**Self-driving pallet truck for public supply stores**

**Who and why**
- Regional hospital groups move pallets between goods-in, store and ward lifts. Staff are short, and the runs are dull and repeated.
- They buy by tender. Bids are compared on stated figures and price, and acceptance is by measurement.

**What it must do**
- Pick up, carry and set down 1,500 kg on a Euro pallet (EN 13698-1, 800 × 1,200 mm, entered lengthwise, load centre 600 mm).
- Raise the pallet at least 90 mm clear of the floor.
- Find its way past stacks 1,700 mm high, with nothing fixed to floors or walls.
- Let store staff take over and walk it by hand.

**Limits when driving itself**
- Width 1,050 mm, length 2,000 mm, height 2,250 mm, mass 450 kg.
- Turn within a 1,700 mm radius.

**Duty**
- 1.5 m/s laden on the level; short ramps of 5%; floor steps of 8 mm.
- Laden stop from 1.5 m/s within 0.7 m.
- Four hours between charges, at twelve pallets an hour, 40 m out laden and 40 m back empty.
- Dry indoor floors, shared with patients and visitors.

**Safety**
- ISO 3691-4, with people detected to PL d.
- People will grab it. The hand control, and anything that stands up to 1.4 m, must take a 400 N pull.

**Volume and price**
- 200 a year.
- Factory cost no more than €14,000, for a tender price near €24,000.

**The maker**
- A mid-sized builder of industrial vehicles with its own toolroom, paint line, electrical hall, machine shop and plate shop. Foundries, forges, moulders, rubber firms, gear cutters and hydraulic houses deliver within the region.

The designer's answer:

**What the pallet does to the wheels**

A Euro pallet leaves openings 100 mm high, so the lowered forks must be flatter than that. I set the fork top at 85 and the pair at 550 wide. The lift is 120 mm, so the fork top ends at 205 and the pallet hangs 105 clear.

With the drive wheel 190 behind the nose and the load rollers 1,197 behind that, the load's centre lies 1,042 from the nose. The rollers take 1,500 × 852/1,197 = 1,068 kg, and the drive wheel 432 kg plus about 300 of the truck. That is 7.2 kN, within a bought 230 × 70 polyurethane wheel rated for 1,120 kg. With the forks raised, the rollers stand 62 mm closer and take 1,126 kg.

**A body that stays put while the forks rise**

I could lift the whole body with the load, or only the forks. If the body rises, the safety scanners rise 120 mm with it and start to look over feet, and the navigation sensor moves too. So the body stays on the drive wheel and only a fork frame rises behind it. It runs on four track rollers in two channel posts.

One ram at the front does all the lifting work, so it must carry the whole load and not just the front's share. That is 14.7 kN of payload; with frame and friction I estimate 18.1 kN. A 45 mm ram has 1,590 mm², so it needs 11.4 MPa, and the relief valve opens at 14. An electric ball screw would need its own holding brake and overload limit. A bought 0.8 kW power pack already has check, relief and lowering valves, so hydraulics win.

The rear rises by linkage. Two links under the deck hold the levers of a cross shaft, which turns as the frame climbs and pushes a rod down each fork. With the forks' own weight a roller carries about 5.5 kN on a 130 mm arm. The rod's eye lies 33 above the arm's pivot, so the rod pushes with 5.5 × 130/33 = 22 kN. A 25 mm bar 881 mm between eyes buckles at 51 kN. Each roller arm is a pair of 15 mm plates, each in one piece round pivot, axle and eye, so no weld carries that moment. The rod and arm pivots run in fibre-wound bushes that need no grease.

**Wheel, motor and steering under a low hood**

Rolling resistance at 2% of 1,888 kg is 370 N, or 43 N m at the wheel. A 5% ramp brings it to 149 N m. A 5 N m servo through 19.6:1 gives 92 N m rated and 230 peak, and 1.8 m/s at 3,000 rpm.

An upright motor over the wheel is the common layout, but motor and brake together are 188 long. Stood on the steering bearing, they would reach about 600 and come through the back of a hood 515 high. I lay the motor across, above the wheel, with two spur stages down one side in a milled aluminium case.

The unit hangs on a slewing ring and steers 90° each way, which lets the truck pivot between its load rollers. Scrubbing a standing wheel takes about 0.7 × 7.2 kN × 70/4 = 88 N m. The steering servo gives 1.27 × 215 × 0.85 = 230. The traction motor's cables rise through the ring's bore into a free loop that takes the twist.

A sprung castor stands on each side. Each has about 300 N of preload and 10 mm of travel, so an 8 mm step does not lift the drive wheel off the floor.

**Seeing, and being led by hand**

Stacks of 1,700 mm would blind a low sensor, so the lidar sits on a 60 mm square mast with its window from 1,954 to 1,997. Two safety scanners at the front corners and a pressure-sensitive edge on the bumper guard people. Nothing equal to them looks back past a pallet, so forks-first travel is held to 0.3 m/s. That softens a blow but detects nobody, and the brief asks for PL d. Before release, sensors of that level must watch the floor behind the forks, laden and empty; their kind, place and cost have to be worked out.

For hand use I weigh a pendant against a tiller. A pendant gets lost and gives no feel for direction. A tiller geared to the wheel would sweep round by itself whenever the truck steers. So the tiller only moves a sensor: it swings 30° for 90° of wheel, and a gas spring stands it upright when let go. A button on its head makes the truck back away from a trapped driver. Its leads run through the hollow post.

**Frames that are not machined after welding**

The cost aim decides this. Boring a welded frame in line needs a large machine and a long set-up for every truck. I cut plate by laser, weld in jigs, and afterwards only ream pin holes and drill from jigs. What needs accuracy is made loose:
- The steering plate has its ring recess and both gear pilots cut in one set-up, and is screwed under the deck.
- The cross shaft's spherical bearings sit in turned housings, bonded into laser-cut holes.
- The posts' tracks are milled before welding.
- Shims take up the scatter at track rollers, pins and mast bridge. I pay for that in fitting time.

The same aim settles the covers. Hood and upper cover are vacuum-formed 3 mm ABS, since an injection mould 700 mm wide will not pay back at 200 a year. The tiller head is small and held in bare hands, and needs bosses and closed grips, so its six shells, two throttles and button are moulded in simple two-plate tools.

**Energy**

The duty averages about 80 W for driving, 15 for lifting and 120 for electronics. A 48 V, 23 Ah iron phosphate pack holds 1,104 Wh and weighs 15 kg. Lead-acid at half depth would weigh some 50 kg and use up most of the mass I have left.

**Building and servicing it**

The drive unit is built on the bench and bolted up under the welded frame. Steering motor, castors and cylinder follow. The fork frame, with its linkage fitted, slides between the posts. Then come electronics, bridge and tiller column, then skirt, bumper and covers, then mast and tiller. Mast leads run inside the tube, and fork leads have a loop for the lift. The hood slides off forward with the tiller in place, and two screws open a panel in front of contactor and terminals.

**Check against the brief**

- Load 1,500 kg: the ram has 21.4 kN against 18.1 and the rods hold by calculation. The welded frame is to be tested.
- Pallet clear of the floor: met, 105 mm against 90.
- Width 932 of 1,050, height 2,000 of 2,250, length 1,770 of 2,000 over the tiller's button: met.
- Turning radius: met, 1,511 mm of 1,700. The bumper's corner is centred 1,371 from the pivot, plus its 140 radius.
- Mass: 388 kg estimated, 406 when I add up the pieces. Both are under 450; to be weighed.
- Stacks of 1,700 mm, nothing fixed to the building: the lidar looks over them by 254 mm. Finding the way is to be tested.
- Walked by hand: met, with the tiller.
- Speed and ramp: the level takes 43 of the 92 N m rated, and the gearing gives 1.8 m/s against 1.5. The ramp's 149 N m are under the peak but over the rating, so the time until the motor overheats has to be worked out, and the ramps' length asked of the buyer. Both are to be tested laden.
- Stop: the brake gives 23 × 19.6/0.115 = 3.9 kN, so 0.54 m plus its closing time. The 0.7 m allowed leave 0.1 s for that and for the sensors' response; both times have to be worked out, then tested.
- Steps of 8 mm: missed from a standstill when laden. The load rollers, 40 in radius, need 12 kN × 24/32 = 9 kN to climb one, and the drive gives 2. Rolling over them is to be tested. A stronger motor is no cure, since the drive wheel grips with only 0.7 × 7.2 = 5 kN. So when a step stops the truck, the control backs it off by 300 and runs it up at 0.3 m/s, which is also the limit forks first. At that speed the truck holds 1,888 × 0.3²/2 = 85 J and the drive adds 2 kN × 24 mm = 48, against 12 kN × 8 mm = 96 J for the climb. The same test has to show whether the blow leaves enough. If not, each fork needs tandem rollers, which halve the load at the step.
- Four hours: about 4.6 at 90% depth with a new pack; to be tested. Below 87% of its capacity it falls short, so its maker must say when that comes.
- 400 N pull: stub antennas on the upper cover would snap, so two flat ones are stuck under its top, where the ABS lets radio through; reception there is to be tested. By calculation the tiller post sees about 180 MPa at its notch for the leads, and the mast's foot 80; tempered 42CrMo4 yields at about 750, the foot's S235 at 235. The collar's two set screws, the plastic head and the screen are to be tested.
- ISO 3691-4 and PL d: missed forks first, where people are not detected; the rest is to be assessed.
- Cost: not costed, so the €14,000 isn't shown. Formed covers, unmachined frames and bought drives serve it. Pieces, fitting time and the missing sensors must be priced before release.

One change due before release is not in the model yet: the sensors that watch the floor behind the forks.

Weak spots I accept: changing the drive wheel means jacking the truck and removing bumper and skirt. The traction motor needs shaft ends made to order. Large sheet edges are brushed by hand.

design.py (build123d, millimetres) builds the pieces and their assembly, and ends with product, the parts list, where each made piece names the folder of its shop programs. Its other words: bodies: what moves as one, the first standing still; joins: how the copies of a body hold; joints: a tree, each at 0 in the pose drawn; stops: copies that meet at the end of a range; loops: pins that close a linkage; couples: gears, screws, belts and cables; rolls: how it runs on the floor; springs: their two ends; cables: drawn only; order: each copy with the way it comes from, and how far; show: about six seconds of the product at work; along: threaded on before the wire is fixed; bends: pressed aside as the other moves; carries: the load of its use; yearly: how many are made in a year; spec: the ratings, loads, sizes and flows of such a product; drives: what moves each axis; tools: tool points with their payload. Part 1 of 6:

FILE: design.py
"""Autonomous pallet truck, 1,500 kg. x across, y from the skirt's nose toward the fork tips, z up from the floor."""
import math
from contextlib import contextmanager
from functools import cache

from build123d import *

# ---------------------------------------------------------------- sizes
HALF, CORNER, BODY_L = 354, 60, 425
SKIRT_T, SKIRT_Z, SKIRT_TOP = 4, 40, 342
HOOD_TOP, HOOD_L, HOOD_DRAFT, HOOD_OPENING, COVER_T, SEAM = 515, 180, 1.5, 64, 3, 0.3
COVER_Y, COVER_HALF, COVER_TOP, COVER_DRAFT = 168, 349, 871, 1
SHOULDER_X, SHOULDER_Z = 326, 847
CONSOLE_Y, CONSOLE_Z, CONSOLE_SLOPE, CONTROL_ROW = 173, 785, 39, 58
STOP_X, KEY_X, CONSOLE_SCREW_X, OVAL, OVAL_DEPTH = 281, 115, 325, (300, 84), 2
ARCH_HALF, ARCH_SHOULDER, ARCH_TOP, ARCH_R, ARCH_SCREW = 238, 188, 640, 70, (59, 632)
PANEL_TOP = 828
ANTENNA_X, ANTENNA_Y, COVER_SCREW = (239, 288), 310, (160, 390)
BUMPER_HALF, BUMPER_FRONT, BUMPER_END, BUMPER_R, BUMPER_W, BUMPER_Z = 466, -85, 230, 140, 36, (35, 75)
BAR_T, BAR_H, STAY_T, STAY_W, STAY_X, STAY_Y = 8, 30, 8, 50, (-250, 0, 250), 203
GUARD_W, GUARD_D, GUARD_Z, GUARD_SHIFT, GUARD_T, GUARD_R, GUARD_LIP = 98, 73, (97, 145), 9, 2, 12, 3
# Mast
MAST, MAST_Y, MAST_TOP, SLEEVE_TOP, MAST_FOOT = 60, 365, 1745, 1020, (210, 100, 10)
MAST_WALL, MAST_R, SLEEVE_T = 5, 6, 5
MAST_ROWS, MAST_SCREW_X = (1724, 1699, 1674), 15
CROWN_Z, CROWN_HALF, CROWN_FRONT, CROWN_T, CROWN_EYE = (1709, 1741, 1851, 1908), 66, 290, 2, 1799
LIDAR_D, LIDAR_Y, LIDAR_BAND, HEIGHT = 82, 344, 1954, 2000
SCREEN, SCREEN_Z, DISPLAY, BEZEL_SCREW, VESA = (304, 203, 52), 1398, (256, 165), (290, 168), 100
# Drive frame
FRAME_T, FRAME_X, FRAME_END, NOSE_Y = 10, 340, 420, 10
SILL_Z, DECK_Z, DECK_T = 64, 425, 20
POST_X, POST_Y, POST, POST_TOP = 320, 380, (80, 45, 10), 824
GUIDE_D, GUIDE_L, TRACK = 62.5, 37.5, 62.8  # a stock combined roller, and the milled track that it runs in
BRIDGE_T, BRIDGE_R, BRIDGE_Y, TRAY_T, TRAY_Z = 15, 28, (312, 418), 3, (490, 830)
BRIDGE_GAP, BRIDGE_ROWS = 3, (772.5, 807.5)  # the bridge clears each post; a shim from 0.5 to 6 thick is picked for each row of screws
SILL_TOP, DECK_TOP, BRIDGE_TOP = SILL_Z + FRAME_T, DECK_Z + DECK_T, COVER_TOP - COVER_T
TRAY_Y = POST_Y - POST[0] / 2 - TRAY_T
# Drive and steering unit
STEER_Y, WHEEL_D, WHEEL_W, WHEEL_PCD = 190, 230, 70, 76
FIRST, FINAL, STEERING, ENCODER_TEETH = (1.5, 23, 101), (2, 17, 76), (2, 20, 123), 21  # module, teeth, teeth
AXLE_Z = WHEEL_D / 2
LAY_Z = AXLE_Z + FINAL[0] * (FINAL[1] + FINAL[2]) / 2
MOTOR_Z = LAY_Z + FIRST[0] * (FIRST[1] + FIRST[2]) / 2
CASE_X, CASE_T, CASE_FLOOR, LID_T, CASE_R, CAVITY_R, CASE_TOP = 40, 68, 30, 26, 94, 81, 371
TABLE_T, TABLE_BOSS, RIM_D, RIM_GAP = 14, (10, 15), (214, 220, 236), 2  # the turntable is a cup round the slewing ring: floor; heights under the teeth; inside, foot, shoulder
RING_D, RING_H, RING_PCD, PILOT_D = 210, 28, (112, 187), 50  # the slewing ring; the pilots of steering motor and encoder
PLATE_D, PLATE_T, PLATE_PCD, PLATE_SHIM = 300, 15, 270, 1  # the steering plate, which is screwed under the deck
PINION_WAY, ENCODER_WAY, MOTOR_FLANGE, ENCODER_FLANGE = 30, 150, (84, 68, 10), (64, 52, 4)  # flanges: square, pitch of the screws, thickness
STEER_STOP, DOG_R, DOG, DOG_SLOT = 96, 113.5, (8, 20), (10, 5)  # the dog, a dowel in the rim, runs in a slot under the plate
TABLE_TOP, PLATE_TOP = CASE_TOP + TABLE_T, DECK_Z - PLATE_SHIM
RING_TOP, PLATE_Z = TABLE_TOP + RING_H, PLATE_TOP - PLATE_T
RING_SEAT, RIM_TOP = RING_TOP - PLATE_Z, PLATE_Z - RIM_GAP
# Castors
CASTOR_X, CASTOR_Y, CASTOR_TRAIL, CASTOR_D, CASTOR_W = 241, 122, 25, 80, 36
CASTOR_H, CARRIER_T, SHELF_Z, UPPER_SHELF_Z, SHELF_T, CASTOR_TRAVEL, GUIDE_PITCH = 105, 25, 190, 310, 20, 10, 64
# Fork frame and lift
LIFT, RAM_D, RAM_Y, RAM_TOP, FOOT_T, BARREL_L, CROSSHEAD_T = 120, 45, 380, 670, 25, 165, 25
HEEL_Y, HEEL_T, HEEL_TOP, CHEEK_X, CHEEK_T, GUIDE_Z = 430, 12, 825, 255, 15, (170, 560)
FORK_L, FORK_W, FORK_H, FORK_T, FORK_TOP, FORK_X = 1220, 170, 60, 6, 85, 190  # 550 over the pair: EN 13698-1 Euro pallet
HEEL_RIB, HEEL_RIB_Z = (320, 50, 20), 30  # the rib from fork to fork: length, depth, thickness; its underside
NUT_NOTCH = (36, 100)  # each rod's rear lock nut rises into it, at whatever angle it ends: width, reach from the pivot
NOSE_L, NOSE_R, ENTRY = 180, 45, (1550, 36)
WHEELBASE, ROLLER_D, ROLLER_W = 1197, 80, 70
ARM_L, PIVOT_Z, ARM_CRANK, ARM_CRANK_ANGLE = 130, 31, 36, -22
SHAFT, SHAFT_D, LEVER_L, LEVER_ANGLE, LEVER_CRANK, LEVER_CRANK_ANGLE = (391, 92), 55, 149, 23, 47, -37
LUG, LUG_T, LUG_GAP, PIN_D, ROD_L = (312, 390), 10, 23, 16, 750  # a welded clevis is 3 wider than its link, for the scatter of plates and welds; shims take up the rest
ROD_PIN_D, BUSH_D, BUSH_L, BOSS_T, PALLET_EYE = 20, 24, 20, 20, (0, 126)  # the rods' and roller arms' pins turn in fibre-wound bushes, which need no grease
ARM_T, ARM_GAP, ARM_R, ARM_TIE = 15, 78, 20, (30, 58)  # the roller arm's two side plates; their tie: diameter, and distance from the pivot
SHAFT_BEARING, HOUSING = (25, 42, 20, 16), (50, 58, 4)  # GE 25: bore, outside, widths of the rings; its housing: spigot, flange, the flange's thickness
CLIP_ROOM, SHAFT_ROOM, END_FLOAT = 3, 2, 0.3  # room beyond a clevis and at each end of the cross shaft; shims are picked to fill it, but for the float
GUIDE_PLAY = 0.2  # between a track roller's thrust pad and its post; a pack of shims under each roller takes up what the two weldments scatter
GUIDE_SHIM = POST_X - POST[2] - CHEEK_X - CHEEK_T - GUIDE_L - GUIDE_PLAY
# Tiller
TILLER_Y, HINGE_Z, KNUCKLE_D, KNUCKLE_L, COLLAR_D, COLLAR_Z = 75, 630, 80, 105, 86, (571, 606)
ARM_W, ARM_D, ARM_Z, ARM_SCREW = 76, 60, (663, 814), (29, 697, 792)
BELLOWS_D, HEAD_HALF, HEAD_WALL, HEAD_FRONT, BELLY_NOSE = 94, 39, 3, -132, -183
THROTTLE, THROTTLE_X = (-106, 122), (39.4, 76)  # y and z from the middle of the arm's top
TILT, SWIVEL, TWIST, BELLY_SWING = 80, 30, 35, 6  # the wheel steers three degrees for one of the swivel
DRIVING_ZONE, BELLY_HINGE, BELLY_GAP = (15, 70), (-108, 148), 4  # tilts between which the brake is lifted
COLUMN_Z, COLUMN_L, GAS_EYES = 497, 63, ((-15, -12), (3, 140))

UP, DOWN, RIGHT, LEFT, FRONT, BACK = (0, 0, 1), (0, 0, -1), (1, 0, 0), (-1, 0, 0), (0, -1, 0), (0, 1, 0)
SIDES = (-1, 1)
CUT, KEEP = Mode.SUBTRACT, Mode.INTERSECT
PITCH = {3: 0.5, 4: 0.7, 5: 0.8, 6: 1, 8: 1.25, 10: 1.5, 12: 1.75, 16: 2}
TIGHT, BACKLASH = 0.02, 0.12  # off the seat of a pressed dowel, key or bearing; off a tooth
EDGE_BREAK = 0.3  # brushed off the cut edges that a hand meets, before the coat
CLEAR = {3: 3.4, 4: 4.5, 5: 5.5, 6: 6.6, 8: 9, 10: 11, 12: 13.5, 16: 17.5}
CLINCH = {4: (5.4, 7.9), 5: (6.4, 8.7)}  # self-clinching nuts: hole, body


# ---------------------------------------------------------------- sketches and features
def tan(angle):
    return math.tan(math.radians(angle))


def polar(r, angle, centre=(0, 0)):
    return centre[0] + r * math.cos(math.radians(angle)), centre[1] + r * math.sin(math.radians(angle))


def ring_of(count, d, first=0, centre=(0, 0)):
    return [polar(d / 2, first + k * 360 / count, centre) for k in range(count)]


def grid(w, h, centre=(0, 0)):
    """The corners of a rectangle; two points if w or h is 0."""
    return sorted({(centre[0] + i * w / 2, centre[1] + j * h / 2) for i in SIDES for j in SIDES})


def both(points):
    """Points and their mirror images about x = 0; half an outline gives the whole."""
    return [*points, *[(-p[0], *p[1:]) for p in reversed(points) if p[0]]]


def outline(points, plane=Plane.XY):
    """A polygon; a third number rounds that corner."""
    if sum(a[0] * b[1] - a[1] * b[0] for a, b in zip(points, [*points[1:], points[0]])) < 0:
        points = points[::-1]
    with BuildSketch(plane) as sketch:
        Polygon(*[p[:2] for p in points], align=None)
        for x, y, r in (p for p in points if len(p) > 2 and p[2]):
            fillet(sketch.vertices().sort_by_distance((x, y, 0))[0], r)
    return sketch.sketch


def lobes(*circles, plane=Plane.XY):
    """Circles (x, y, r) joined by tangents, in turn, anticlockwise round the outside."""
    points = []
    for a, b in zip(circles, [*circles[1:], circles[0]]):
        out = math.degrees(math.atan2(b[1] - a[1], b[0] - a[0]) - math.acos((a[2] - b[2]) / math.dist(a[:2], b[:2])))
        points += [polar(a[2], out, a), polar(b[2], out, b)]
    with BuildSketch(plane) as sketch:
        Polygon(*points, align=None)
        for x, y, r in circles:
            with Locations((x, y)):
                Circle(r)
    return sketch.sketch


def folded(path, t, r, plane=Plane.XY):
    """The section of a folded strip: metal t thick on the left of the path, inside radius r."""
    ways = [(Vector(b) - Vector(a)).normalized() for a, b in zip(path, path[1:])]
    near, far = [], []
    for p, a, b in zip(path, [ways[0], *ways], [*ways, ways[-1]]):
        q, turn = Vector(p) + Vector(-a.Y - b.Y, a.X + b.X) * (t / (1 + a.dot(b))), a.cross(b).Z
        radii = (0, 0) if abs(turn) < 1e-9 else (r + t, r) if turn > 0 else (r, r + t)
        near.append((*p, radii[0]))
        far.append((q.X, q.Y, radii[1]))
    return outline(near + far[::-1], plane)


def teeth(module, count, plane=Plane.XY, backlash=BACKLASH):
    """An involute spur gear, 20 degrees, with a tooth on +x."""
    pitch = module * count / 2
    base, root, tip = pitch * math.cos(math.radians(20)), pitch - 1.25 * module, pitch + module
    def half(r):
        roll = math.acos(min(base / r, 1))
        return math.degrees((math.pi * module / 2 - backlash) / 2 / pitch + tan(20) - math.radians(20) - math.tan(roll) + roll)
    low = max(base, root)
    radii, edges = (low, (low + tip) / 2, tip), []
    for k in range(count):
        mid = k * 360 / count
        rise, fall = [polar(r, mid - half(r)) for r in radii], [polar(r, mid + half(r)) for r in radii[::-1]]
        edges += [Edge.make_three_point_arc(*rise), Edge.make_line(rise[-1], fall[0]), Edge.make_three_point_arc(*fall)]
        gap = [fall[-1], polar(root, mid + half(low)), polar(root, mid + 360 / count - half(low)), polar(low, mid + 360 / count - half(low))]
        edges += [Edge.make_line(a, b) for a, b in zip(gap, gap[1:]) if math.dist(a, b) > 1e-6]
    return plane * Face(Wire(edges))


def block(x0, x1, y0, y1, z0, z1, r=0, mode=Mode.ADD, plane=Plane.XY):
    extrude(outline([(x0, y0, r), (x1, y0, r), (x1, y1, r), (x0, y1, r)], plane.offset(min(z0, z1))), abs(z1 - z0), mode=mode)


def pad(w, h, z0, z1, r=0, centre=(0, 0), mode=Mode.ADD, plane=Plane.XY):
    block(centre[0] - w / 2, centre[0] + w / 2, centre[1] - h / 2, centre[1] + h / 2, z0, z1, r, mode, plane)


def rounds(points, d, z0, z1, mode=Mode.ADD, plane=Plane.XY):
    with Locations(*[plane.location * Pos(x, y, (z0 + z1) / 2) for x, y in points]):
        Cylinder(d / 2, abs(z1 - z0), mode=mode)


def boss(d, z0, z1, mode=Mode.ADD, plane=Plane.XY):
    rounds([(0, 0)], d, z0, z1, mode, plane)


def holes(points, d, z0=-500, z1=500, plane=Plane.XY):
    rounds(points, d, z0, z1, CUT, plane)


def cones(points, d, z, depth, plane):
    with Locations(*[plane.location * Pos(x, y, z - depth / 2) for x, y in points]):
        Cone(0, d / 2, depth, mode=CUT)


def sunk(points, size, z, depth, plane=Plane.XY):
    """Holes for ISO 10642 countersunk screws, down from the face at z."""
    holes(points, CLEAR[size], z - depth, z, plane)
    cones(points, 2.24 * size, z, 1.12 * size, plane)


def lead_in(points, d, z, size, plane=Plane.XY):
    """Chamfers the mouths of bores in the face at z."""
    with Locations(*[plane.location * Pos(x, y, z - size / 2) for x, y in points]):
        Cone(d / 2, d / 2 + size, size, mode=CUT)


def drilled(points, d, z, depth, plane=Plane.XY):
    holes(points, d, z - depth, z, plane)
    cones(points, d, z - depth, 0.3 * d, plane)


def tapped(points, size, z, depth, plane=Plane.XY, pitch=None):
    """Blind threads down from the face at z, drilled three pitches deeper."""
    pitch = pitch or PITCH[size]
    holes(points, size, z - depth, z, plane)
    drilled(points, round(size - pitch + 0.01, 1), z, depth + 3 * pitch, plane)


def turned(profile, mode=Mode.ADD):
    """Revolves (radius, z) points about z."""
    revolve(outline(profile, Plane.XZ), Axis.Z, mode=mode)


def sleeve(bore, d, z0, z1, lead=0.4):
    r, s = bore / 2, d / 2
    turned([(r + lead, z0), (s - lead, z0), (s, z0 + lead), (s, z1 - lead), (s - lead, z1), (r + lead, z1), (r, z1 - lead), (r, z0 + lead)])


def keyseat(d, w, depth, z0, z1, sides=(1,)):
    """DIN 6885 A keyway in a shaft, P9, on +x or on both sides."""
    for s in sides:
        with BuildSketch(Plane((s * (d / 2 - depth), 0, (z0 + z1) / 2), (0, s, 0), (s, 0, 0))) as slot:
            SlotOverall(z1 - z0, w - TIGHT, rotation=90)
        extrude(slot.sketch, depth + 1, mode=CUT)


def keyway_of(seat):
    """Width, and reach from the axis, of the DIN 6885 keyway in the hub."""
    return seat[1], seat[0] / 2 + {3: 1.4, 5: 2.3, 6: 2.8, 8: 3.3}[seat[1]]


def keyed_bore(seat, sides=(1,)):
    w, reach = keyway_of(seat)
    holes([(0, 0)], seat[0])
    block(-reach * (-1 in sides), reach, -w / 2, w / 2, -200, 200, mode=CUT)


def brushed(piece, t):
    """A piece cut from sheet t thick, with the edges of its outline, its windows and its holes from 12 up broken on both faces."""
    with BuildPart() as part:
        add(piece)
        normals = {}
        for face in part.faces():
            for edge in face.edges().filter_by(lambda e: e.length > (11.5 * math.pi if e.is_closed else t + 1)):
                normals.setdefault(edge, []).append(face.normal_at(edge @ 0.5))
        chamfer([edge for edge, pair in normals.items() if pair[0].dot(pair[-1]) < 0.5], EDGE_BREAK)
    return part.part


def pan(w, h, depth, t, r):
    """A tray with four flanges folded up from its floor on z = 0; reliefs and 0.5 gaps at the corners."""
    for plane, span, run, wide in ((Plane.XZ, w, h, h - 2 * t - 1), (Plane.YZ, h, w, w)):
        extrude(folded([(-span / 2, depth), (-span / 2, 0), (span / 2, 0), (span / 2, depth)], t, r, plane), run / 2 - r - t - 0.5, both=True)
        for s in SIDES:
            pad(t, depth - r - t - 0.5, -wide / 2, wide / 2, centre=(s * (span - t) / 2, (depth + r + t + 0.5) / 2), plane=plane)


def at(x, y, z, axis=UP, x_dir=None):
    """A place whose z runs along axis. Across the truck its x and y are the truck's y and z; facing front, x and z."""
    return Plane((x, y, z), x_dir or (BACK if axis[0] else RIGHT), axis).location


UNDER = Plane((0, 0, 0), RIGHT, DOWN)

# ---------------------------------------------------------------- places and hole patterns that pieces share
CONSOLE = Plane((0, CONSOLE_Y, CONSOLE_Z), RIGHT, (0, *polar(1, 90 + CONSOLE_SLOPE)))
WALL = Plane((0, COVER_Y, HOOD_TOP), RIGHT, (0, HOOD_TOP - CONSOLE_Z, CONSOLE_Y - COVER_Y))
CHAMFERS = [Plane((s * (HALF - CORNER / 2), CORNER / 2, 0), (1, s, 0), (s, -1, 0)) for s in SIDES]
SCANNER_Z = 120
SKIRT_SCREWS, PANEL_SCREWS = grid(290, 190, (245, 205)), grid(170, 110, (300, 430))
SPEAKER, SOCKET = (255, 280), (255, 280)
STAY_SCREWS = [p for x in STAY_X for p in grid(24, 0, (x, 16.5))] + [p for s in SIDES for p in grid(0, 24, (s * 330, STAY_Y))]
BRIDGE_ROW, MAST_SCREWS = grid(40, 0), grid(170, 60, (0, MAST_Y))
BRIDGE_SCREWS = [(POST_Y + y, z) for y, _ in BRIDGE_ROW for z in BRIDGE_ROWS]
TRAY_SCREWS, REAR_SCREWS = both([(306, 520), (306, 660), (306, 784), (306, 797)]), both([(297, z) for z in (100, 480, 760)])
SCREEN_SCREWS, LIDAR_SCREWS = grid(2 * MAST_SCREW_X, 140), grid(78, 78)
CAMERA_Z, LAMP_Z, LAMP_Y = 1883, 1872, 345
HOOD_SCREWS, PEDESTAL_SCREWS, COLUMN_SCREWS = grid(136, 66, (0, TILLER_Y)), grid(236, 60, (0, TILLER_Y)), ring_of(4, 74)
SWIVEL_STOPS = [polar(37, 90 - s * (SWIVEL + math.degrees(math.asin(12.5 / 37)))) for s in SIDES]
STRIP_SCREWS, COVER_SCREWS = grid(40, 0, (0, TILLER_Y + 60)), both([COVER_SCREW])
HEAD_BACK_SCREWS = both([(MAST_SCREW_X, z) for z in MAST_ROWS[::2]])
READER = (0, TILLER_Y - 32)
PINION = polar(STEERING[0] * (STEERING[1] + STEERING[2]) / 2, PINION_WAY, (0, STEER_Y))
ENCODER = polar(STEERING[0] * (ENCODER_TEETH + STEERING[2]) / 2, ENCODER_WAY, (0, STEER_Y))
MOTOR_SEAT, ENCODER_SEAT = (Plane((*centre, 0), (*polar(1, way), 0), UP) for centre, way in ((PINION, PINION_WAY), (ENCODER, ENCODER_WAY)))
MOTOR_BOLTS, ENCODER_BOLTS = (grid(pitch, pitch) for _, pitch, _ in (MOTOR_FLANGE, ENCODER_FLANGE))
PLATE_SCREWS, PLATE_DOWELS = both([polar(PLATE_PCD / 2, way, (0, STEER_Y)) for way in (-70, -10, 70)]), grid(PLATE_PCD, 0, (0, STEER_Y))
RING_SCREWS, ZERO_SWITCH = ring_of(6, RING_PCD[1], 0, (0, STEER_Y)), (0, STEER_Y + DOG_R)
TABLE_SCREWS, TABLE_DOWELS = grid(32, 50, (73, 0)), grid(0, 96, (75, 0))
LID_SCREWS = both([(0, AXLE_Z - 87.5), polar(87.5, -48, (0, AXLE_Z)), (87.5, AXLE_Z), (87.5, LAY_Z), (68, 280), (56, 358)])
LID_DOWELS, MOTOR_SCREWS = both([(87.5, 160)]), ring_of(4, 145, 45)
FOOT_SCREWS, PACK, BATTERY, BATTERY_SIZE = grid(96, 44), (263, 268), (-250, 256), (170, 146, 300)
DECK_UNITS = {"Traction driver": ((235, 115), (170, 110, 50)), "Steering driver": ((-215, 70), (130, 80, 35))}
TRAY_UNITS = {"Computer": ((-60, 680), (190, 120, 50)), "Safety controller": ((130, 735), (120, 90, 60)), "Converter": ((-85, 775), (130, 45, 35)),
              "Main fuse": ((-115, 814), (90, 26, 30)), "Control fuse": ((-25, 814), (70, 22, 26)),
              "Contactor": ((52, 525), (64, 50, 60)), "Terminal block": ((41, 590), (114, 36, 30)),
              "Branch fuses": ((130, 808), (120, 36, 30)), "Precharge relay": ((17, 770), (70, 36, 30))}
SOCKETS = {"Traction driver": (9, 1), "Steering driver": (6, 1), "Computer": (10, 1), "Safety controller": (6, 3), "Converter": (5, 1), "Main fuse": (3, 1),
           "Control fuse": (3, 1), "Contactor": (2, 1), "Terminal block": (5, 2), "Branch fuses": (5, 1), "Precharge relay": (3, 1)}  # columns, rows
IO_BOARD, IO_SIZE, IO_SCREWS = (-90, 555), (140, 100), grid(130, 90)
IO_PLUGS = {"Stop": (55, 5), "Ring reader": (55, -12), **{name: (-50 + 16 * k, 41) for k, name in enumerate(("Supply", "Computer", "Brake", "Pump", "Valve", "Lamps", "Speaker"))},
            **{name: (-52 + 15 * k, -41) for k, name in enumerate(("Steering", "Zero", "Left tip", "Tiller", "Pallet", "Right tip", "Lowered", "Raised"))}}
LIFT_SWITCHES = [(50, RAM_TOP + 3), (50, RAM_TOP + CROSSHEAD_T + LIFT - 2)]  # they see the crosshead's edges just before each end of the stroke
DECK_HOLES = [(-305, 150), (300, 192)]
WAYS = {"deck": 30, "steering": 70, "table": 60, "heel": 14, "bridge": 44, "screen": 25, "grip": 10}  # holes for cables, each with a grommet
BATTERY_TOP, BATTERY_SCREW, BRACKET_T = DECK_TOP + BATTERY_SIZE[2], (-285, 310), 4
BRACKET_SCREWS = [(BATTERY_SCREW[0], z) for z in (796, 812)]
CASTOR_SCREWS = grid(0, GUIDE_PITCH, (CASTOR_X, CASTOR_Y))

FORK_Y = HEEL_Y + HEEL_T
NOSE_Y0 = FORK_Y + FORK_L - NOSE_L
AXLE = STEER_Y + WHEELBASE, ROLLER_D / 2
ARM_REACH = math.sqrt(ARM_L ** 2 - (AXLE[1] - PIVOT_Z) ** 2), AXLE[1] - PIVOT_Z
PIVOT = AXLE[0] - ARM_REACH[0], PIVOT_Z
ARM_EYE, LEVER_EYE, LEVER_END = polar(ARM_CRANK, 90 - ARM_CRANK_ANGLE), polar(LEVER_CRANK, LEVER_CRANK_ANGLE - 90), polar(LEVER_L, 180 - LEVER_ANGLE)
ROD_ENDS = (SHAFT[0] + LEVER_EYE[0], SHAFT[1] + LEVER_EYE[1]), (PIVOT[0] + ARM_EYE[0], PIVOT[1] + ARM_EYE[1])
KNEE = SHAFT[0] + LEVER_END[0], SHAFT[1] + LEVER_END[1]
GRIP, SIDE_SHIM, LEAD_X, LEAD_Z = LUG_GAP + 2 * LUG_T, (LUG_GAP - BUSH_L) / 2 - END_FLOAT, FORK_X - 68, 66
ARM_HALF, BOSS_X = ARM_GAP / 2 + ARM_T, FORK_W / 2 - FORK_T - BOSS_T


def ears(size):
    """The fixing holes of a cased unit: four, or two on a narrow one."""
    return grid(size[0] - 12, size[1] - 20 if size[1] > 70 else 0)


# ---------------------------------------------------------------- covers
def plan(inset, back):
    """The body's chamfered plan, drawn in by inset."""
    slant = inset * tan(22.5)
    return both([(HALF - CORNER - slant, inset), (HALF - inset, CORNER + slant), (HALF - inset, back)])


def cut_skirt():
    with BuildPart() as part:
        path = plan(0, BODY_L)
        extrude(folded(path[3:] + path[:3], SKIRT_T, 8, Plane.XY.offset(SKIRT_Z)), SKIRT_TOP - SKIRT_Z)
        for x in STAY_X:  # notches for the bumper's stays
            pad(STAY_W + 2, 20, 0, SILL_Z + 1, centre=(x, 0), mode=CUT)
        for s, face in zip(SIDES, CHAMFERS):
            pad(20, STAY_W + 2, 0, SILL_Z + 1, centre=(s * HALF, STAY_Y), mode=CUT)
            pad(44, 60, -6, 1, 3, (0, GUARD_Z[0] - 31), CUT, face)
            holes(grid(32, 0, (s * GUARD_SHIFT, SCANNER_Z + 12)), CLEAR[5], -6, 1, face)
            holes([(s * GUARD_SHIFT, SCANNER_Z - 6)], 16, -6, 1, face)
            sunk([(s * y, z) for y, z in SKIRT_SCREWS], 5, HALF, SKIRT_T, Plane((0, 0, 0), (0, s, 0), (s, 0, 0)))
        for k in range(-2, 3):  # speaker slots
            pad(44, 5, -HALF - 1, 0, 2, (SPEAKER[0], SPEAKER[1] + 11 * k), CUT, Plane.YZ)
        pad(47, 33, 0, HALF + 1, 3, SOCKET, CUT, Plane.YZ)  # charging socket
        holes(grid(64, 0, SOCKET), CLEAR[4], 0, HALF + 1, Plane.YZ)
    return part.part


def make_skirt():
    return brushed(cut_skirt(), SKIRT_T)


@cache
def hood_body(inset, back, below=0):
    with BuildPart() as part:
        loft([outline(plan(1 + inset + (z - SKIRT_TOP) * tan(HOOD_DRAFT), back), Plane.XY.offset(z)) for z in (SKIRT_TOP - below, HOOD_TOP - inset)], ruled=True)
        fillet([e for e in part.edges() if e.center().Y < 2 * CORNER and SKIRT_TOP + 20 < e.center().Z < HOOD_TOP - 20], 12 - inset)
        fillet([e for e in part.edges().group_by(Axis.Z)[-1] if e.center().Y < back - 1], 6 - inset)
    return part.part


def hood_slot(plane=Plane.XY):
    """Open to the back, so that the hood slides off forward with the tiller in place"""
    return lobes((0, TILLER_Y, HOOD_OPENING / 2), (0, HOOD_L + 10, HOOD_OPENING / 2), plane=plane)


def make_hood():
    with BuildPart() as part:
        add(hood_body(0, HOOD_L - 1))
        add(hood_body(COVER_T, HOOD_L + 20, 20), mode=CUT)
        split(bisect_by=Plane.XY.offset(SKIRT_TOP + SEAM))
        extrude(hood_slot(Plane.XY.offset(HOOD_TOP - 10)), 11, dir=UP, mode=CUT)
        holes(HOOD_SCREWS, CLEAR[4], HOOD_TOP - 10, HOOD_TOP)
    return part.part


def make_hood_strip():
    """Shuts the hood's slot behind the bellows"""
    with BuildPart() as part:
        block(0.5 - HOOD_OPENING / 2, HOOD_OPENING / 2 - 0.5, TILLER_Y + 15, HOOD_L - 1, 0, COVER_T)
        holes([(0, TILLER_Y)], HOOD_OPENING)
        holes(STRIP_SCREWS, CLEAR[4])
    return part.part


def cover_section(inset, low):
    """Half the upper cover seen from the front: drafted side, chamfered shoulder, top."""
    def side(z):
        return COVER_HALF - inset - (z - HOOD_TOP) * tan(COVER_DRAFT)
    return [(side(low), low), (side(SHOULDER_Z), SHOULDER_Z - inset * 0.32), (SHOULDER_X - inset * 0.5, COVER_TOP - inset)]


@cache
def cover_body(inset, back, below=0):
    low, foot = HOOD_TOP - below, 14
    with BuildPart() as part:
        lean = (CONSOLE_Y - COVER_Y) / (CONSOLE_Z - HOOD_TOP)
        drop = inset * tan((90 - CONSOLE_SLOPE) / 2)
        ridge = CONSOLE_Y + (COVER_TOP - CONSOLE_Z) / tan(CONSOLE_SLOPE) + inset * tan(CONSOLE_SLOPE / 2)
        toe = COVER_Y + inset * math.sqrt(2) - foot - below
        side_view = [(toe, low), (COVER_Y + inset + foot * lean, HOOD_TOP + foot - inset * 0.41, 8 + inset), (CONSOLE_Y + inset - drop * lean, CONSOLE_Z - drop),
                     (ridge, COVER_TOP - inset), (back, COVER_TOP - inset), (back, low)]
        extrude(outline(side_view, Plane.YZ), HALF, both=True)
        extrude(outline(both(cover_section(inset, low)), Plane.XZ), 500, both=True, mode=KEEP)
        fillet([e for e in part.edges() if e.center().Y < back - 1 and e.center().Z > (low + 0.5 if abs(e.center().X) > 1 else CONSOLE_Z - 10)], 6 - inset)
        with BuildSketch(CONSOLE.offset(1 - inset)):  # oval dish round the keys
            with Locations((0, CONTROL_ROW)):
                SlotOverall(OVAL[0] + 5 + inset * 0.4, OVAL[1] + 5 + inset * 0.4)
        with BuildSketch(CONSOLE.offset(-OVAL_DEPTH - inset)):
            with Locations((0, CONTROL_ROW)):
                SlotOverall(OVAL[0] - 10 + inset * 0.4, OVAL[1] - 10 + inset * 0.4)
        loft(ruled=True, mode=CUT)
    return part.part


def arch(grow, low, plane):
    """The arched opening, in the plane of the cover's wall."""
    rise = ARCH_TOP - HOOD_TOP
    slant = (ARCH_HALF - ARCH_SHOULDER) / rise
    wide = grow * math.hypot(1, slant)
    return outline(both([(ARCH_HALF + wide - low * slant, low), (ARCH_SHOULDER + wide - grow * slant, rise + grow, ARCH_R + grow)]), plane)


ARCH_SCREWS = both([(ARCH_SCREW[0], ARCH_SCREW[1] - HOOD_TOP)])
CONTROLS = [(x, CONTROL_ROW) for x in (-STOP_X, -KEY_X, 0, KEY_X, STOP_X)]
CONSOLE_SCREWS = both([(CONSOLE_SCREW_X, CONTROL_ROW)])


def mast_notch(plane=Plane.XY):
    return outline(both([(MAST_FOOT[0] / 2 + 2, MAST_Y - MAST_FOOT[1] / 2 - 2, 5), (MAST_FOOT[0] / 2 + 2, BODY_L + 20)]), plane)


def make_upper_cover():
    with BuildPart() as part:
        add(cover_body(0, FRAME_END - SEAM))
        add(cover_body(COVER_T, FRAME_END + 20, 10), mode=CUT)
        split(bisect_by=Plane.XY.offset(HOOD_TOP + SEAM))
        split(bisect_by=Plane((0, COVER_Y - 12.5, 0), RIGHT, BACK))  # a land on the toe
        extrude(arch(0, -20, Plane.XZ.shift_origin((0, 0, HOOD_TOP))), -COVER_Y - 20, mode=CUT)
        extrude(mast_notch(Plane.XY.offset(COVER_TOP + 1)), -10, mode=CUT)
        holes(CONTROLS, 22.5, -8, 1, CONSOLE)  # IEC 60947-5-1 panel holes
        holes(CONSOLE_SCREWS, CLEAR[5], -8, 1, CONSOLE)
        holes(COVER_SCREWS, CLEAR[5], COVER_TOP - 8, COVER_TOP + 1)
    return part.part


def make_arched_panel():
    with BuildPart() as part:
        extrude(arch(-1.2, 0.2, Plane.XY), -COVER_T)
        holes(ARCH_SCREWS, 3.4)
    return part.part


def make_arch_frame():
    """Cemented behind the opening as the panel's rebate"""
    with BuildPart() as part:
        extrude(arch(14, 22, Plane.XY), -6)
        extrude(arch(-18, 0, Plane.XY), -6, mode=CUT)
        holes(ARCH_SCREWS, 2.3)
    return part.part


def cut_side_panel(side):
    with BuildPart() as part:
        extrude(outline([(side * y, z, r) for y, z, r in ((HOOD_L + 1, SKIRT_TOP + 1, 2), (BODY_L, SKIRT_TOP + 1, 2), (BODY_L, PANEL_TOP, 8), (HOOD_L + 1, PANEL_TOP, 30))]), SKIRT_T)
        sunk([(side * y, z) for y, z in PANEL_SCREWS], 5, SKIRT_T, SKIRT_T)
    return part.part


def make_left_panel():
    return brushed(cut_side_panel(-1), SKIRT_T)


def make_right_panel():
    return brushed(cut_side_panel(1), SKIRT_T)


def cut_rear_panel():
    """A portal round the fork frame; the heel plate covers its slots at every height"""
    with BuildPart() as part:
        _, shoulder, top = cover_section(0, HOOD_TOP)
        door, lintel, slot, cheek = CHEEK_X + CHEEK_T + 3, 725, RAM_TOP + CROSSHEAD_T + LIFT + 5, GUIDE_Z[1] + 75 + LIFT + 5
        extrude(outline(both([(63, slot, 5), (63, lintel, 5), (CHEEK_X - 3, lintel, 5), (CHEEK_X - 3, cheek, 5), (door, cheek, 5), (door, SILL_Z), (COVER_HALF, SILL_Z), (COVER_HALF, HOOD_TOP), (*shoulder, 8), (*top, 8)])), 2)
        holes(REAR_SCREWS, CLEAR[5])
    return part.part


def make_rear_panel():
    return brushed(cut_rear_panel(), 2)


# ---------------------------------------------------------------- bumper and scanners
def bumper_path(inset):
    return [(-BUMPER_HALF + inset, BUMPER_END), (-BUMPER_HALF + inset, BUMPER_FRONT + inset), (BUMPER_HALF - inset, BUMPER_FRONT + inset), (BUMPER_HALF - inset, BUMPER_END)]


def make_bumper_bar():
    with BuildPart() as part:
        extrude(folded(bumper_path(BUMPER_W - BAR_T), BAR_T, BUMPER_R - BUMPER_W), BAR_H / 2, both=True)
    return part.part


def make_safety_edge():
    with BuildPart() as part:
        extrude(folded(bumper_path(0), BUMPER_W, BUMPER_R - BUMPER_W), (BUMPER_Z[1] - BUMPER_Z[0]) / 2, both=True)
        for level in (part.edges().group_by(Axis.Z)[k] for k in (0, -1)):
            outer = [e for e in level if e.distance_to((0, 0, e.center().Z)) > 0 and max(abs(v.X) for v in e.vertices()) > BUMPER_HALF - 1 and e.length > BUMPER_W + 1]
            fillet(outer + [e for e in level if e.center().Y < BUMPER_FRONT + 1], 10)
        extrude(folded(bumper_path(BUMPER_W - BAR_T), BAR_T + 2, BUMPER_R - BUMPER_W - 2), BAR_H / 2, both=True, mode=CUT)
    return part.part


def stay(reach):
    with BuildPart() as part:
        extrude(outline(both([(STAY_W / 2, -reach), (STAY_W / 2, 11, 5)])), STAY_T)
        holes(grid(24, 0), CLEAR[8])
    return part.part


def make_front_stay():
    return stay(STAY_SCREWS[0][1] - BUMPER_FRONT - BUMPER_W)


def make_side_stay():
    return stay(BUMPER_HALF - BUMPER_W - STAY_SCREWS[-1][0])


GUARD_BACK = Plane.XZ.offset(-GUARD_D / 2)  # guard and scanner hang from z = 0; this is the face on the skirt
GUARD_SCREWS, GUARD_PLUG = grid(32, 0, (0, GUARD_Z[1] - SCANNER_Z - 12)), [(0, GUARD_Z[1] - SCANNER_Z + 6)]


def make_scanner_guard():
    with BuildPart() as part:
        x, y = GUARD_W / 2, GUARD_D / 2
        band = folded([(-x, y - GUARD_T), (-x, -y), (x, -y), (x, y - GUARD_T)], GUARD_T, GUARD_R - GUARD_T, Plane.XY.offset(GUARD_T))
        extrude(band, GUARD_Z[1] - GUARD_Z[0] - GUARD_T)
    return part.part


def make_guard_lid():
    with BuildPart() as part:
        x, y = GUARD_W / 2 - 1, GUARD_D / 2
        extrude(outline(both([(x, 1 - y, GUARD_R - 1), (x, y - GUARD_T)])), GUARD_T)
    return part.part


def make_guard_back():
    with BuildPart() as part:
        block(-GUARD_W / 2 - GUARD_LIP, GUARD_W / 2 + GUARD_LIP, -GUARD_LIP, GUARD_Z[1] - GUARD_Z[0], 0, GUARD_T, 2)
        holes(GUARD_SCREWS, CLEAR[5])
        holes(GUARD_PLUG, 16)
    return part.part


def make_scanner():
    with BuildPart() as part:
        pad(GUARD_W - 8, GUARD_D - 2 * GUARD_T - 1, 4.5, 47, 10, (0, 0.5))
        pad(58, 58, 47, 54, 9)
        turned([(0, 54), (25, 54), (19, 76), (21, 76), (21, 80), (0, 80)])
        holes(GUARD_SCREWS, 5, GUARD_T, GUARD_T + 10, GUARD_BACK)
    return part.part


# ---------------------------------------------------------------- mast
def make_mast_foot():
    with BuildPart() as part:
        pad(*MAST_FOOT[:2], 0, MAST_FOOT[2], 5)
        holes([(x, y - MAST_Y) for x, y in MAST_SCREWS], CLEAR[8])
        holes([(0, 0)], WAYS["bridge"])
    return part.part


MAST_Z, SLEEVE_X = BRIDGE_TOP + MAST_FOOT[2], MAST / 2 + 0.3 + SLEEVE_T


def make_mast_sleeve():
    """One of two halves, which lie on the mast's front and back; their seams are welded shut"""
    with BuildPart() as part:
        back = MAST / 2 + SLEEVE_T
        extrude(folded([(SLEEVE_X, 0.5), (SLEEVE_X, back), (-SLEEVE_X, back), (-SLEEVE_X, 0.5)], SLEEVE_T, SLEEVE_T), SLEEVE_TOP - MAST_Z)
    return part.part


def make_mast_gusset():
    with BuildPart() as part:
        extrude(outline([(0, 0), (64, 0), (64, 8), (8, 36), (0, 36)]), 8)
    return part.part


def make_mast():
    with BuildPart() as part:
        pad(MAST, MAST, 0, MAST_TOP - MAST_Z, MAST_R)
        pad(MAST - 2 * MAST_WALL, MAST - 2 * MAST_WALL, 0, MAST_TOP, MAST_R - MAST_WALL, mode=CUT)
        holes(both([(MAST_SCREW_X, z - MAST_Z) for z in MAST_ROWS]), 4, 0, MAST, Plane.XZ)
        holes([(x, z - MAST_Z) for x, z in HEAD_BACK_SCREWS], 4, -MAST, 0, Plane.XZ)
        holes([(x, z + SCREEN_Z - MAST_Z) for x, z in SCREEN_SCREWS], 5, 0, MAST, Plane.XZ)
        holes([(0, SCREEN_Z - MAST_Z)], WAYS["screen"], 0, MAST, Plane.XZ)
    return part.part


def make_mast_plug():
    """Keeps the leads off the tube's cut edge"""
    with BuildPart() as part:
        pad(MAST - 2 * MAST_WALL, MAST - 2 * MAST_WALL, -12, 0, 2)
        pad(MAST - 1, MAST - 1, 0, 3, MAST_R)
        holes([(0, 0)], WAYS["bridge"])
    return part.part


HEAD_PLAY, HEAD_TAIL = 1.5, (25, MAST_ROWS[2] - 10)  # over the tube, for its scatter and the paint; half width and end of the back wall's tail
NECK = (MAST + HEAD_PLAY) / 2 + CROWN_T
CROWN_EDGE = [(NECK, CROWN_Z[0]), (NECK, CROWN_Z[1]), (CROWN_HALF, CROWN_Z[2]), (CROWN_HALF, CROWN_Z[3])]
CROWN_FACE = [(CROWN_FRONT, CROWN_Z[3]), (CROWN_FRONT, CROWN_Z[2]), (MAST_Y - MAST / 2 - CROWN_T, CROWN_Z[1]), (MAST_Y - MAST / 2 - CROWN_T, CROWN_Z[0])]
CROWN_BACK, CROWN_DECK = MAST_Y + MAST / 2 + HEAD_PLAY, CROWN_Z[3] - 8


def make_head_front():
    with BuildPart() as part:
        extrude(folded(CROWN_FACE, CROWN_T, 2, Plane.YZ), CROWN_HALF + 1, both=True)
        extrude(outline(both(CROWN_EDGE), Plane.XZ), -BODY_L, mode=KEEP)
        slope = Plane((0, *CROWN_FACE[2]), RIGHT, (0, CROWN_Z[1] - CROWN_Z[2], CROWN_FRONT - CROWN_FACE[2][0]))
        holes([(0, (CROWN_EYE - CROWN_Z[1]) / slope.y_dir.Z)], 31, -5, 1, slope)
        holes(both([(MAST_SCREW_X, MAST_ROWS[0])]), CLEAR[4], plane=Plane.XZ)
        holes(grid(44, 0, (0, CAMERA_Z)), CLEAR[4], plane=Plane.XZ)
        holes([(0, CAMERA_Z)], 12, plane=Plane.XZ)
    return part.part


def make_head_back():
    with BuildPart() as part:
        extrude(outline(both([(*HEAD_TAIL, 5), (HEAD_TAIL[0], CROWN_Z[0]), *CROWN_EDGE])), CROWN_T)
        holes([(0, CROWN_EYE - 8)], 31)
        holes(grid(44, 0, (0, CAMERA_Z)), 10)  # reach the camera's screws
        holes(HEAD_BACK_SCREWS, CLEAR[4])
    return part.part


def make_head_shim():
    """Slipped in behind the mast once the head is on; its thickness is picked to suit the tube"""
    with BuildPart() as part:
        block(-HEAD_TAIL[0] + 1, HEAD_TAIL[0] - 1, HEAD_TAIL[1], CROWN_Z[1], 0, HEAD_PLAY, 4)
        holes(HEAD_BACK_SCREWS, CLEAR[4])
    return part.part


def make_head_right():
    with BuildPart() as part:
        extrude(folded(CROWN_EDGE, CROWN_T, 2, Plane.XZ), -CROWN_BACK)
        extrude(outline([*[(y + CROWN_T + 0.3, z) for y, z in CROWN_FACE], (CROWN_BACK, CROWN_Z[0]), (CROWN_BACK, CROWN_Z[3])], Plane.YZ), 100, mode=KEEP)
        holes(grid(44, 0, (LAMP_Y, LAMP_Z)), CLINCH[4][0], plane=Plane.YZ)
        holes([(LAMP_Y, LAMP_Z)], 8, plane=Plane.YZ)
    return part.part


def make_head_left():
    return mirrored(make_head_right())


def make_lidar_plate():
    with BuildPart() as part:
        block(-CROWN_HALF + CROWN_T, CROWN_HALF - CROWN_T, CROWN_FRONT + CROWN_T - LIDAR_Y, CROWN_BACK - LIDAR_Y, 0, 4, 1)
        holes(LIDAR_SCREWS, 4)
        holes([(0, 0)], 30)
    return part.part


def make_lidar():
    with BuildPart() as part:
        pad(92, 92, 0, 4, 8)
        boss(LIDAR_D, 4, LIDAR_BAND - CROWN_DECK - 4)
        boss(40, 4, HEIGHT - CROWN_DECK - 7)
        sleeve(1, LIDAR_D, HEIGHT - CROWN_DECK - 7, HEIGHT - CROWN_DECK - 4, 1)
        boss(10, 4, HEIGHT - CROWN_DECK - 4)
        boss(14, -14, 0)
        sunk(LIDAR_SCREWS, 4, 4, 4)
    return part.part


def make_lidar_window():
    with BuildPart() as part:
        boss(LIDAR_D, LIDAR_BAND - CROWN_DECK - 4, HEIGHT - CROWN_DECK - 7)
        holes([(0, 0)], 40)
    return part.part


def make_camera():
    with BuildPart() as part:
        extrude(outline(both([(36, 0), (36, 34, 4), (24, 48, 6)]), Plane.XZ.offset(-24)), 44)
        extrude(outline(both([(31, 4), (31, 32, 4), (21, 44, 6)]), Plane.XZ.offset(20)), 4)
        holes(grid(44, 0), 4, 0, 10)
    return part.part


def make_side_lamp():
    with BuildPart() as part:
        pad(60, 34, 0, 20, 2)
        holes(grid(44, 0), CLEAR[4])
        holes(grid(44, 0), 8, 8, 30)
        pad(26, 22, 19, 20, 4, mode=CUT)
    return part.part


def cut_screen_case():
    with BuildPart() as part:
        pan(*SCREEN, 2, 2)
        holes(SCREEN_SCREWS, CLEAR[5])
        holes(grid(VESA, VESA), CLEAR[4])  # VESA MIS-D 100
        holes([(0, 0)], WAYS["screen"])
    return part.part


def make_screen_case():
    return brushed(cut_screen_case(), 2)


def cut_screen_bezel():
    with BuildPart() as part:
        pad(*SCREEN[:2], 0, 3, 2)
        pad(*DISPLAY, 0, 3, 2, mode=CUT)
        sunk(grid(*BEZEL_SCREW), 3, 3, 3)
    return part.part


def make_screen_bezel():
    return brushed(cut_screen_bezel(), 3)


def make_touch_panel():
    with BuildPart() as part:
        pad(SCREEN[0] - 6, SCREEN[1] - 8, 30, SCREEN[2], 3)
        pad(200, 130, 16, 30, 6)
        rounds(grid(VESA, VESA), 12, 2, 16)
        pad(DISPLAY[0] - 1, DISPLAY[1] - 1, SCREEN[2], SCREEN[2] + 2, 2)
        holes(grid(VESA, VESA), 4, 2, 14)
        holes(grid(*BEZEL_SCREW), 3, SCREEN[2] - 8, SCREEN[2])
    return part.part


# ---------------------------------------------------------------- console controls and antennas
def make_control_body():
    with BuildPart() as part:
        turned([(0, -42), (10, -42), (10, -20), (11, -20), (11, 0), (15, 0), (15, 5), (13, 9), (0, 9)])
    return part.part


BLOCK_W, BLOCK_Z = 30, (-47, -21)


def make_contact_block():
    """Clips on the switch's stem and comes off with its lead"""
    with BuildPart() as part:
        pad(BLOCK_W, 42, *BLOCK_Z, 2)
        holes([(0, 0)], 20 - 2 * TIGHT, -42, 0)
    return part.part


def make_control_nut():
    with BuildPart() as part:
        with BuildSketch():
            RegularPolygon(13, 6, major_radius=False)
        extrude(amount=4)
        holes([(0, 0)], 22)
    return part.part


def mushroom(d, top):
    with BuildPart() as part:
        turned([(0, 9), (d / 2 - 7, 9), (d / 2, 15, 4), (d / 2, top - 3, 3), (d / 2 - 6, top, 6), (0, top + 0.5)])
    return part.part


def make_red_mushroom():
    return mushroom(54, 28)


def make_green_mushroom():
    return mushroom(46, 26)


def make_teal_key():
    with BuildPart() as part:
        turned([(0, 9), (11, 9), (10, 20, 2), (0, 20)])
    return part.part

def make_antenna():
    """Stuck under the upper cover's top, where nobody can grab it; its socket faces down."""
    with BuildPart() as part:
        pad(40, 22, 0, 5, 4)
        boss(10, 0, 11)
    return part.part


# ---------------------------------------------------------------- tiller
PEDESTAL_TOP, SADDLE_R, TONGUE_X, TONGUE_T = HOOD_TOP - COVER_T, KNUCKLE_D / 2 + 0.5, 8, 8
COLUMN_TOP, POST_END = COLUMN_Z + COLUMN_L, 587
TONGUE_NECK = (38, 68)  # degrees behind the bottom; the ends of the knuckle's slot stop on these two edges
SLOT_AIM = (TONGUE_NECK[1] + TONGUE_NECK[0] - TILT) / 2
SLOT_HALF = KNUCKLE_D / 2 * math.sin(math.radians(TONGUE_NECK[1] - SLOT_AIM))
GAS_L = math.dist(*GAS_EYES)


PEDESTAL_HALF, STOP_T, ANCHOR_R = 90, 10, 36
STOP_Z = COLUMN_Z - 3 - STOP_T
ANCHOR_EYE, HOOK_X = 7.5, (2.85, 82.3)  # where the hooks' crowns lie: beyond the post's middle, and in the anchor's eye
CENTRING_Z, CENTRING_COIL = {s: STOP_Z - 7.5 + s for s in SIDES}, (12, 1.6, sum(HOOK_X), 64, 28)  # outside, wire, fitted and free length, turns


def make_pedestal():
    with BuildPart() as part:
        top, x = PEDESTAL_TOP - DECK_TOP - 5, PEDESTAL_HALF
        extrude(folded([(-130, 0), (-x, 0), (-x, top), (x, top), (x, 0), (130, 0)], 5, 8, Plane.XZ.offset(-70)), 120, dir=FRONT)
        holes([(x, y - TILLER_Y) for x, y in PEDESTAL_SCREWS], CLEAR[6])
        holes([(x, y - TILLER_Y) for x, y in HOOD_SCREWS + STRIP_SCREWS], 4)
        holes([(0, 0)], 60.4)
        for s in SIDES:  # for the centring springs' anchors
            holes([(ANCHOR_R, CENTRING_Z[s] - DECK_TOP)], 5, 0, s * 100, Plane.YZ)
        sunk(COLUMN_SCREWS, 5, top + 5, 5)
    return part.part


POST_D, POST_BORE, POST_BEARING = 25, 13, 12


def make_column():
    with BuildPart() as part:
        seat, top, deep = (47 - TIGHT) / 2, COLUMN_L, POST_BEARING  # two 6005 bearings, 47 N7
        turned([(seat + 0.5, 0), (47.5, 0), (48, 0.5), (48, 9.5), (47.5, 10), (30, 10), (30, top - 1), (29, top), (seat + 0.5, top), (seat, top - 0.5),
                (seat, top - deep), (21, top - deep), (21, deep), (seat, deep), (seat, 0.5)])
        holes(COLUMN_SCREWS, 5)
        holes(SWIVEL_STOPS, 8)
    return part.part


POST_TAIL, POST_FLAT = COLUMN_Z - 36, 10
POST_FLAT_L, POST_POCKET, POCKET_D, POCKET_FLOOR = COLUMN_Z - POST_TAIL - 3, POST_END - 8, 8.1, 8  # the collar's two set screws enter the pockets
POST_NOTCH, COLLAR_SLOT = (11, 18, 3.5), (12, 39, 32)  # the leads pass behind the post and under the knuckle


def make_tiller_post():
    with BuildPart() as part:
        r, bore, seat, collar, top = POST_D / 2, POST_BORE / 2, STOP_Z - POST_TAIL, COLUMN_TOP - POST_TAIL, POST_END - POST_TAIL
        turned([(bore, 0), (9.5, 0), (9.98, 0.5), (9.98, 10), (11, 10), (12, 11), (12, seat - 2.5), (10.8, seat - 2.5), (10.8, seat + 0.5), (r, seat + 0.5), (r, collar), (15, collar),
                (15, collar + 3), (r - 0.02, collar + 3), (r - 0.02, top - 0.5), (r - 0.52, top), (bore, top)])
        for s in SIDES:
            block(s * POST_FLAT, s * 20, -20, 20, 0, POST_FLAT_L, mode=CUT)
            holes([(0, POST_POCKET - POST_TAIL)], POCKET_D, s * POCKET_FLOOR, s * 20, Plane.YZ)
        pad(POST_NOTCH[0], 2 * POST_NOTCH[1], -20, -2, POST_NOTCH[2], (0, top), CUT, Plane.XZ)
    return part.part


def make_post_sleeve():
    with BuildPart() as part:
        sleeve(POST_D + 0.1, 31, POST_BEARING, COLUMN_L - POST_BEARING)
    return part.part


def make_post_spacer():
    return ring(POST_D + 0.1, 31, 3)


def make_swivel_stop():
    with BuildPart() as part:
        boss(44, 0, STOP_T)
        extrude(outline(both([(6, 44, 2), (6, 31, 10), (18, 8)])), STOP_T)
        with BuildSketch():
            Circle(POST_D / 2 + 0.15)
            Rectangle(2 * POST_FLAT + 0.2, 2 * POST_D, mode=KEEP)
        extrude(amount=STOP_T, mode=CUT)
        holes([(0, ANCHOR_R)], 5)
    return part.part


def make_spring_anchor():
    with BuildPart() as part:
        boss(5, -12, 8)
        holes([(0, -ANCHOR_EYE)], 3.4, plane=Plane.YZ)
    return part.part


def make_spring_post():
    with BuildPart() as part:
        turned([(0, -12), (3, -12), (3, -9.5), (2, -9.5), (2, -5.5), (3, -5.5), (3, 0), (2.5, 0), (2.5, 8), (0, 8)])
    return part.part


def make_centring_spring():
    with BuildPart() as part:
        d, wire, length, *_ = CENTRING_COIL
        with Locations((0, 0, d - 2.5 * wire)):
            add(coil(d, wire, length - 2 * d + 5 * wire))
        hooks = grid(0, length - d + wire, (0, length / 2))
        rounds(hooks, d, -wire / 2, wire / 2, plane=Plane.XZ)
        holes(hooks, d - 2 * wire, -wire / 2, wire / 2, Plane.XZ)
        boss(d, 0, length, KEEP)
    return part.part


def make_magnet_ring():
    with BuildPart() as part:
        sleeve(20, 40, 0, 9)
    return part.part


def make_ring_reader():
    with BuildPart() as part:
        pad(50, 18, 0, 4, 3)
        pad(22, 18, 4, 32, 2)
        holes(grid(38, 0), CLEAR[4])
    return part.part


COLLAR_SCREW = POST_POCKET - HINGE_Z


def collar_blank():
    with BuildPart() as part:
        r, low, high, hub = COLLAR_D / 2, COLLAR_Z[0] - HINGE_Z, COLLAR_Z[1] - HINGE_Z, COLUMN_TOP + 3 - HINGE_Z
        turned([(POST_D / 2 + 0.5, hub), (29, hub), (30, hub + 1), (30, low), (r - 2, low), (r, low + 2), (r, high), (POST_D / 2, high), (POST_D / 2, hub + 0.5)])
    return part.part


def make_collar():
    with BuildPart() as part:
        add(collar_blank())
        holes([(0, 0)], 2 * SADDLE_R, plane=Plane.YZ)
        holes([(0, COLLAR_SCREW)], 8, plane=Plane.YZ)
        pad(*COLLAR_SLOT[:2], COLLAR_Z[1] - HINGE_Z - COLLAR_SLOT[2], 0, WINDOW_R, (0, COLLAR_SLOT[1] / 2), CUT)
    return part.part


CAM_R, ARM_SWITCH, SWITCH_TAB_Z = 24, (13, 8, 24.7), 44  # the switch in the arm sees the tongue's lobe in the driving zone only


def make_tongue():
    with BuildPart() as part:
        first, last = (math.degrees(math.acos(ARM_SWITCH[1] / CAM_R)) + tilt for tilt in DRIVING_ZONE)
        boss(2 * CAM_R, 0, TONGUE_T)
        extrude(outline([(0, 0), polar(40, first), polar(40, last)]), TONGUE_T, mode=KEEP)
        front, rear, foot = TONGUE_NECK[0] - 90, TONGUE_NECK[1] - 90, COLLAR_Z[1] - HINGE_Z
        extrude(lobes((0, 0, 13), (*GAS_EYES[0], 8.5)), TONGUE_T)
        with BuildSketch() as neck:
            with BuildLine():
                lip = (math.sqrt(SADDLE_R ** 2 - foot ** 2), foot)
                Polyline(lip, (39, foot), (39, -39 * tan(-rear)), polar(33, rear), polar(12.9, 50), (0, 0), polar(12.9, -115), polar(33, front), polar(SADDLE_R, front))
                RadiusArc(polar(SADDLE_R, front), lip, -SADDLE_R)
            make_face()
        extrude(neck.sketch, TONGUE_T, dir=UP)
        holes([(0, 0)], 12 - TIGHT)
        holes([GAS_EYES[0]], 8 - TIGHT)
    return part.part


KNUCKLE_WINDOWS = {"-Y": (-SLOT_HALF, SLOT_HALF, 22), "+Y": (-16, 33, 22)}  # from, to, half length
WINDOW_R = 4.5


def make_knuckle():
    with BuildPart() as part:
        sleeve(KNUCKLE_D - 8, KNUCKLE_D, 3 - KNUCKLE_L / 2, KNUCKLE_L / 2 - 3)
        for side, (a, b, half) in KNUCKLE_WINDOWS.items():
            block(a, b, -half, half, 0, 50 if side == "-Y" else -50, WINDOW_R, CUT, Plane.XZ)
    return part.part
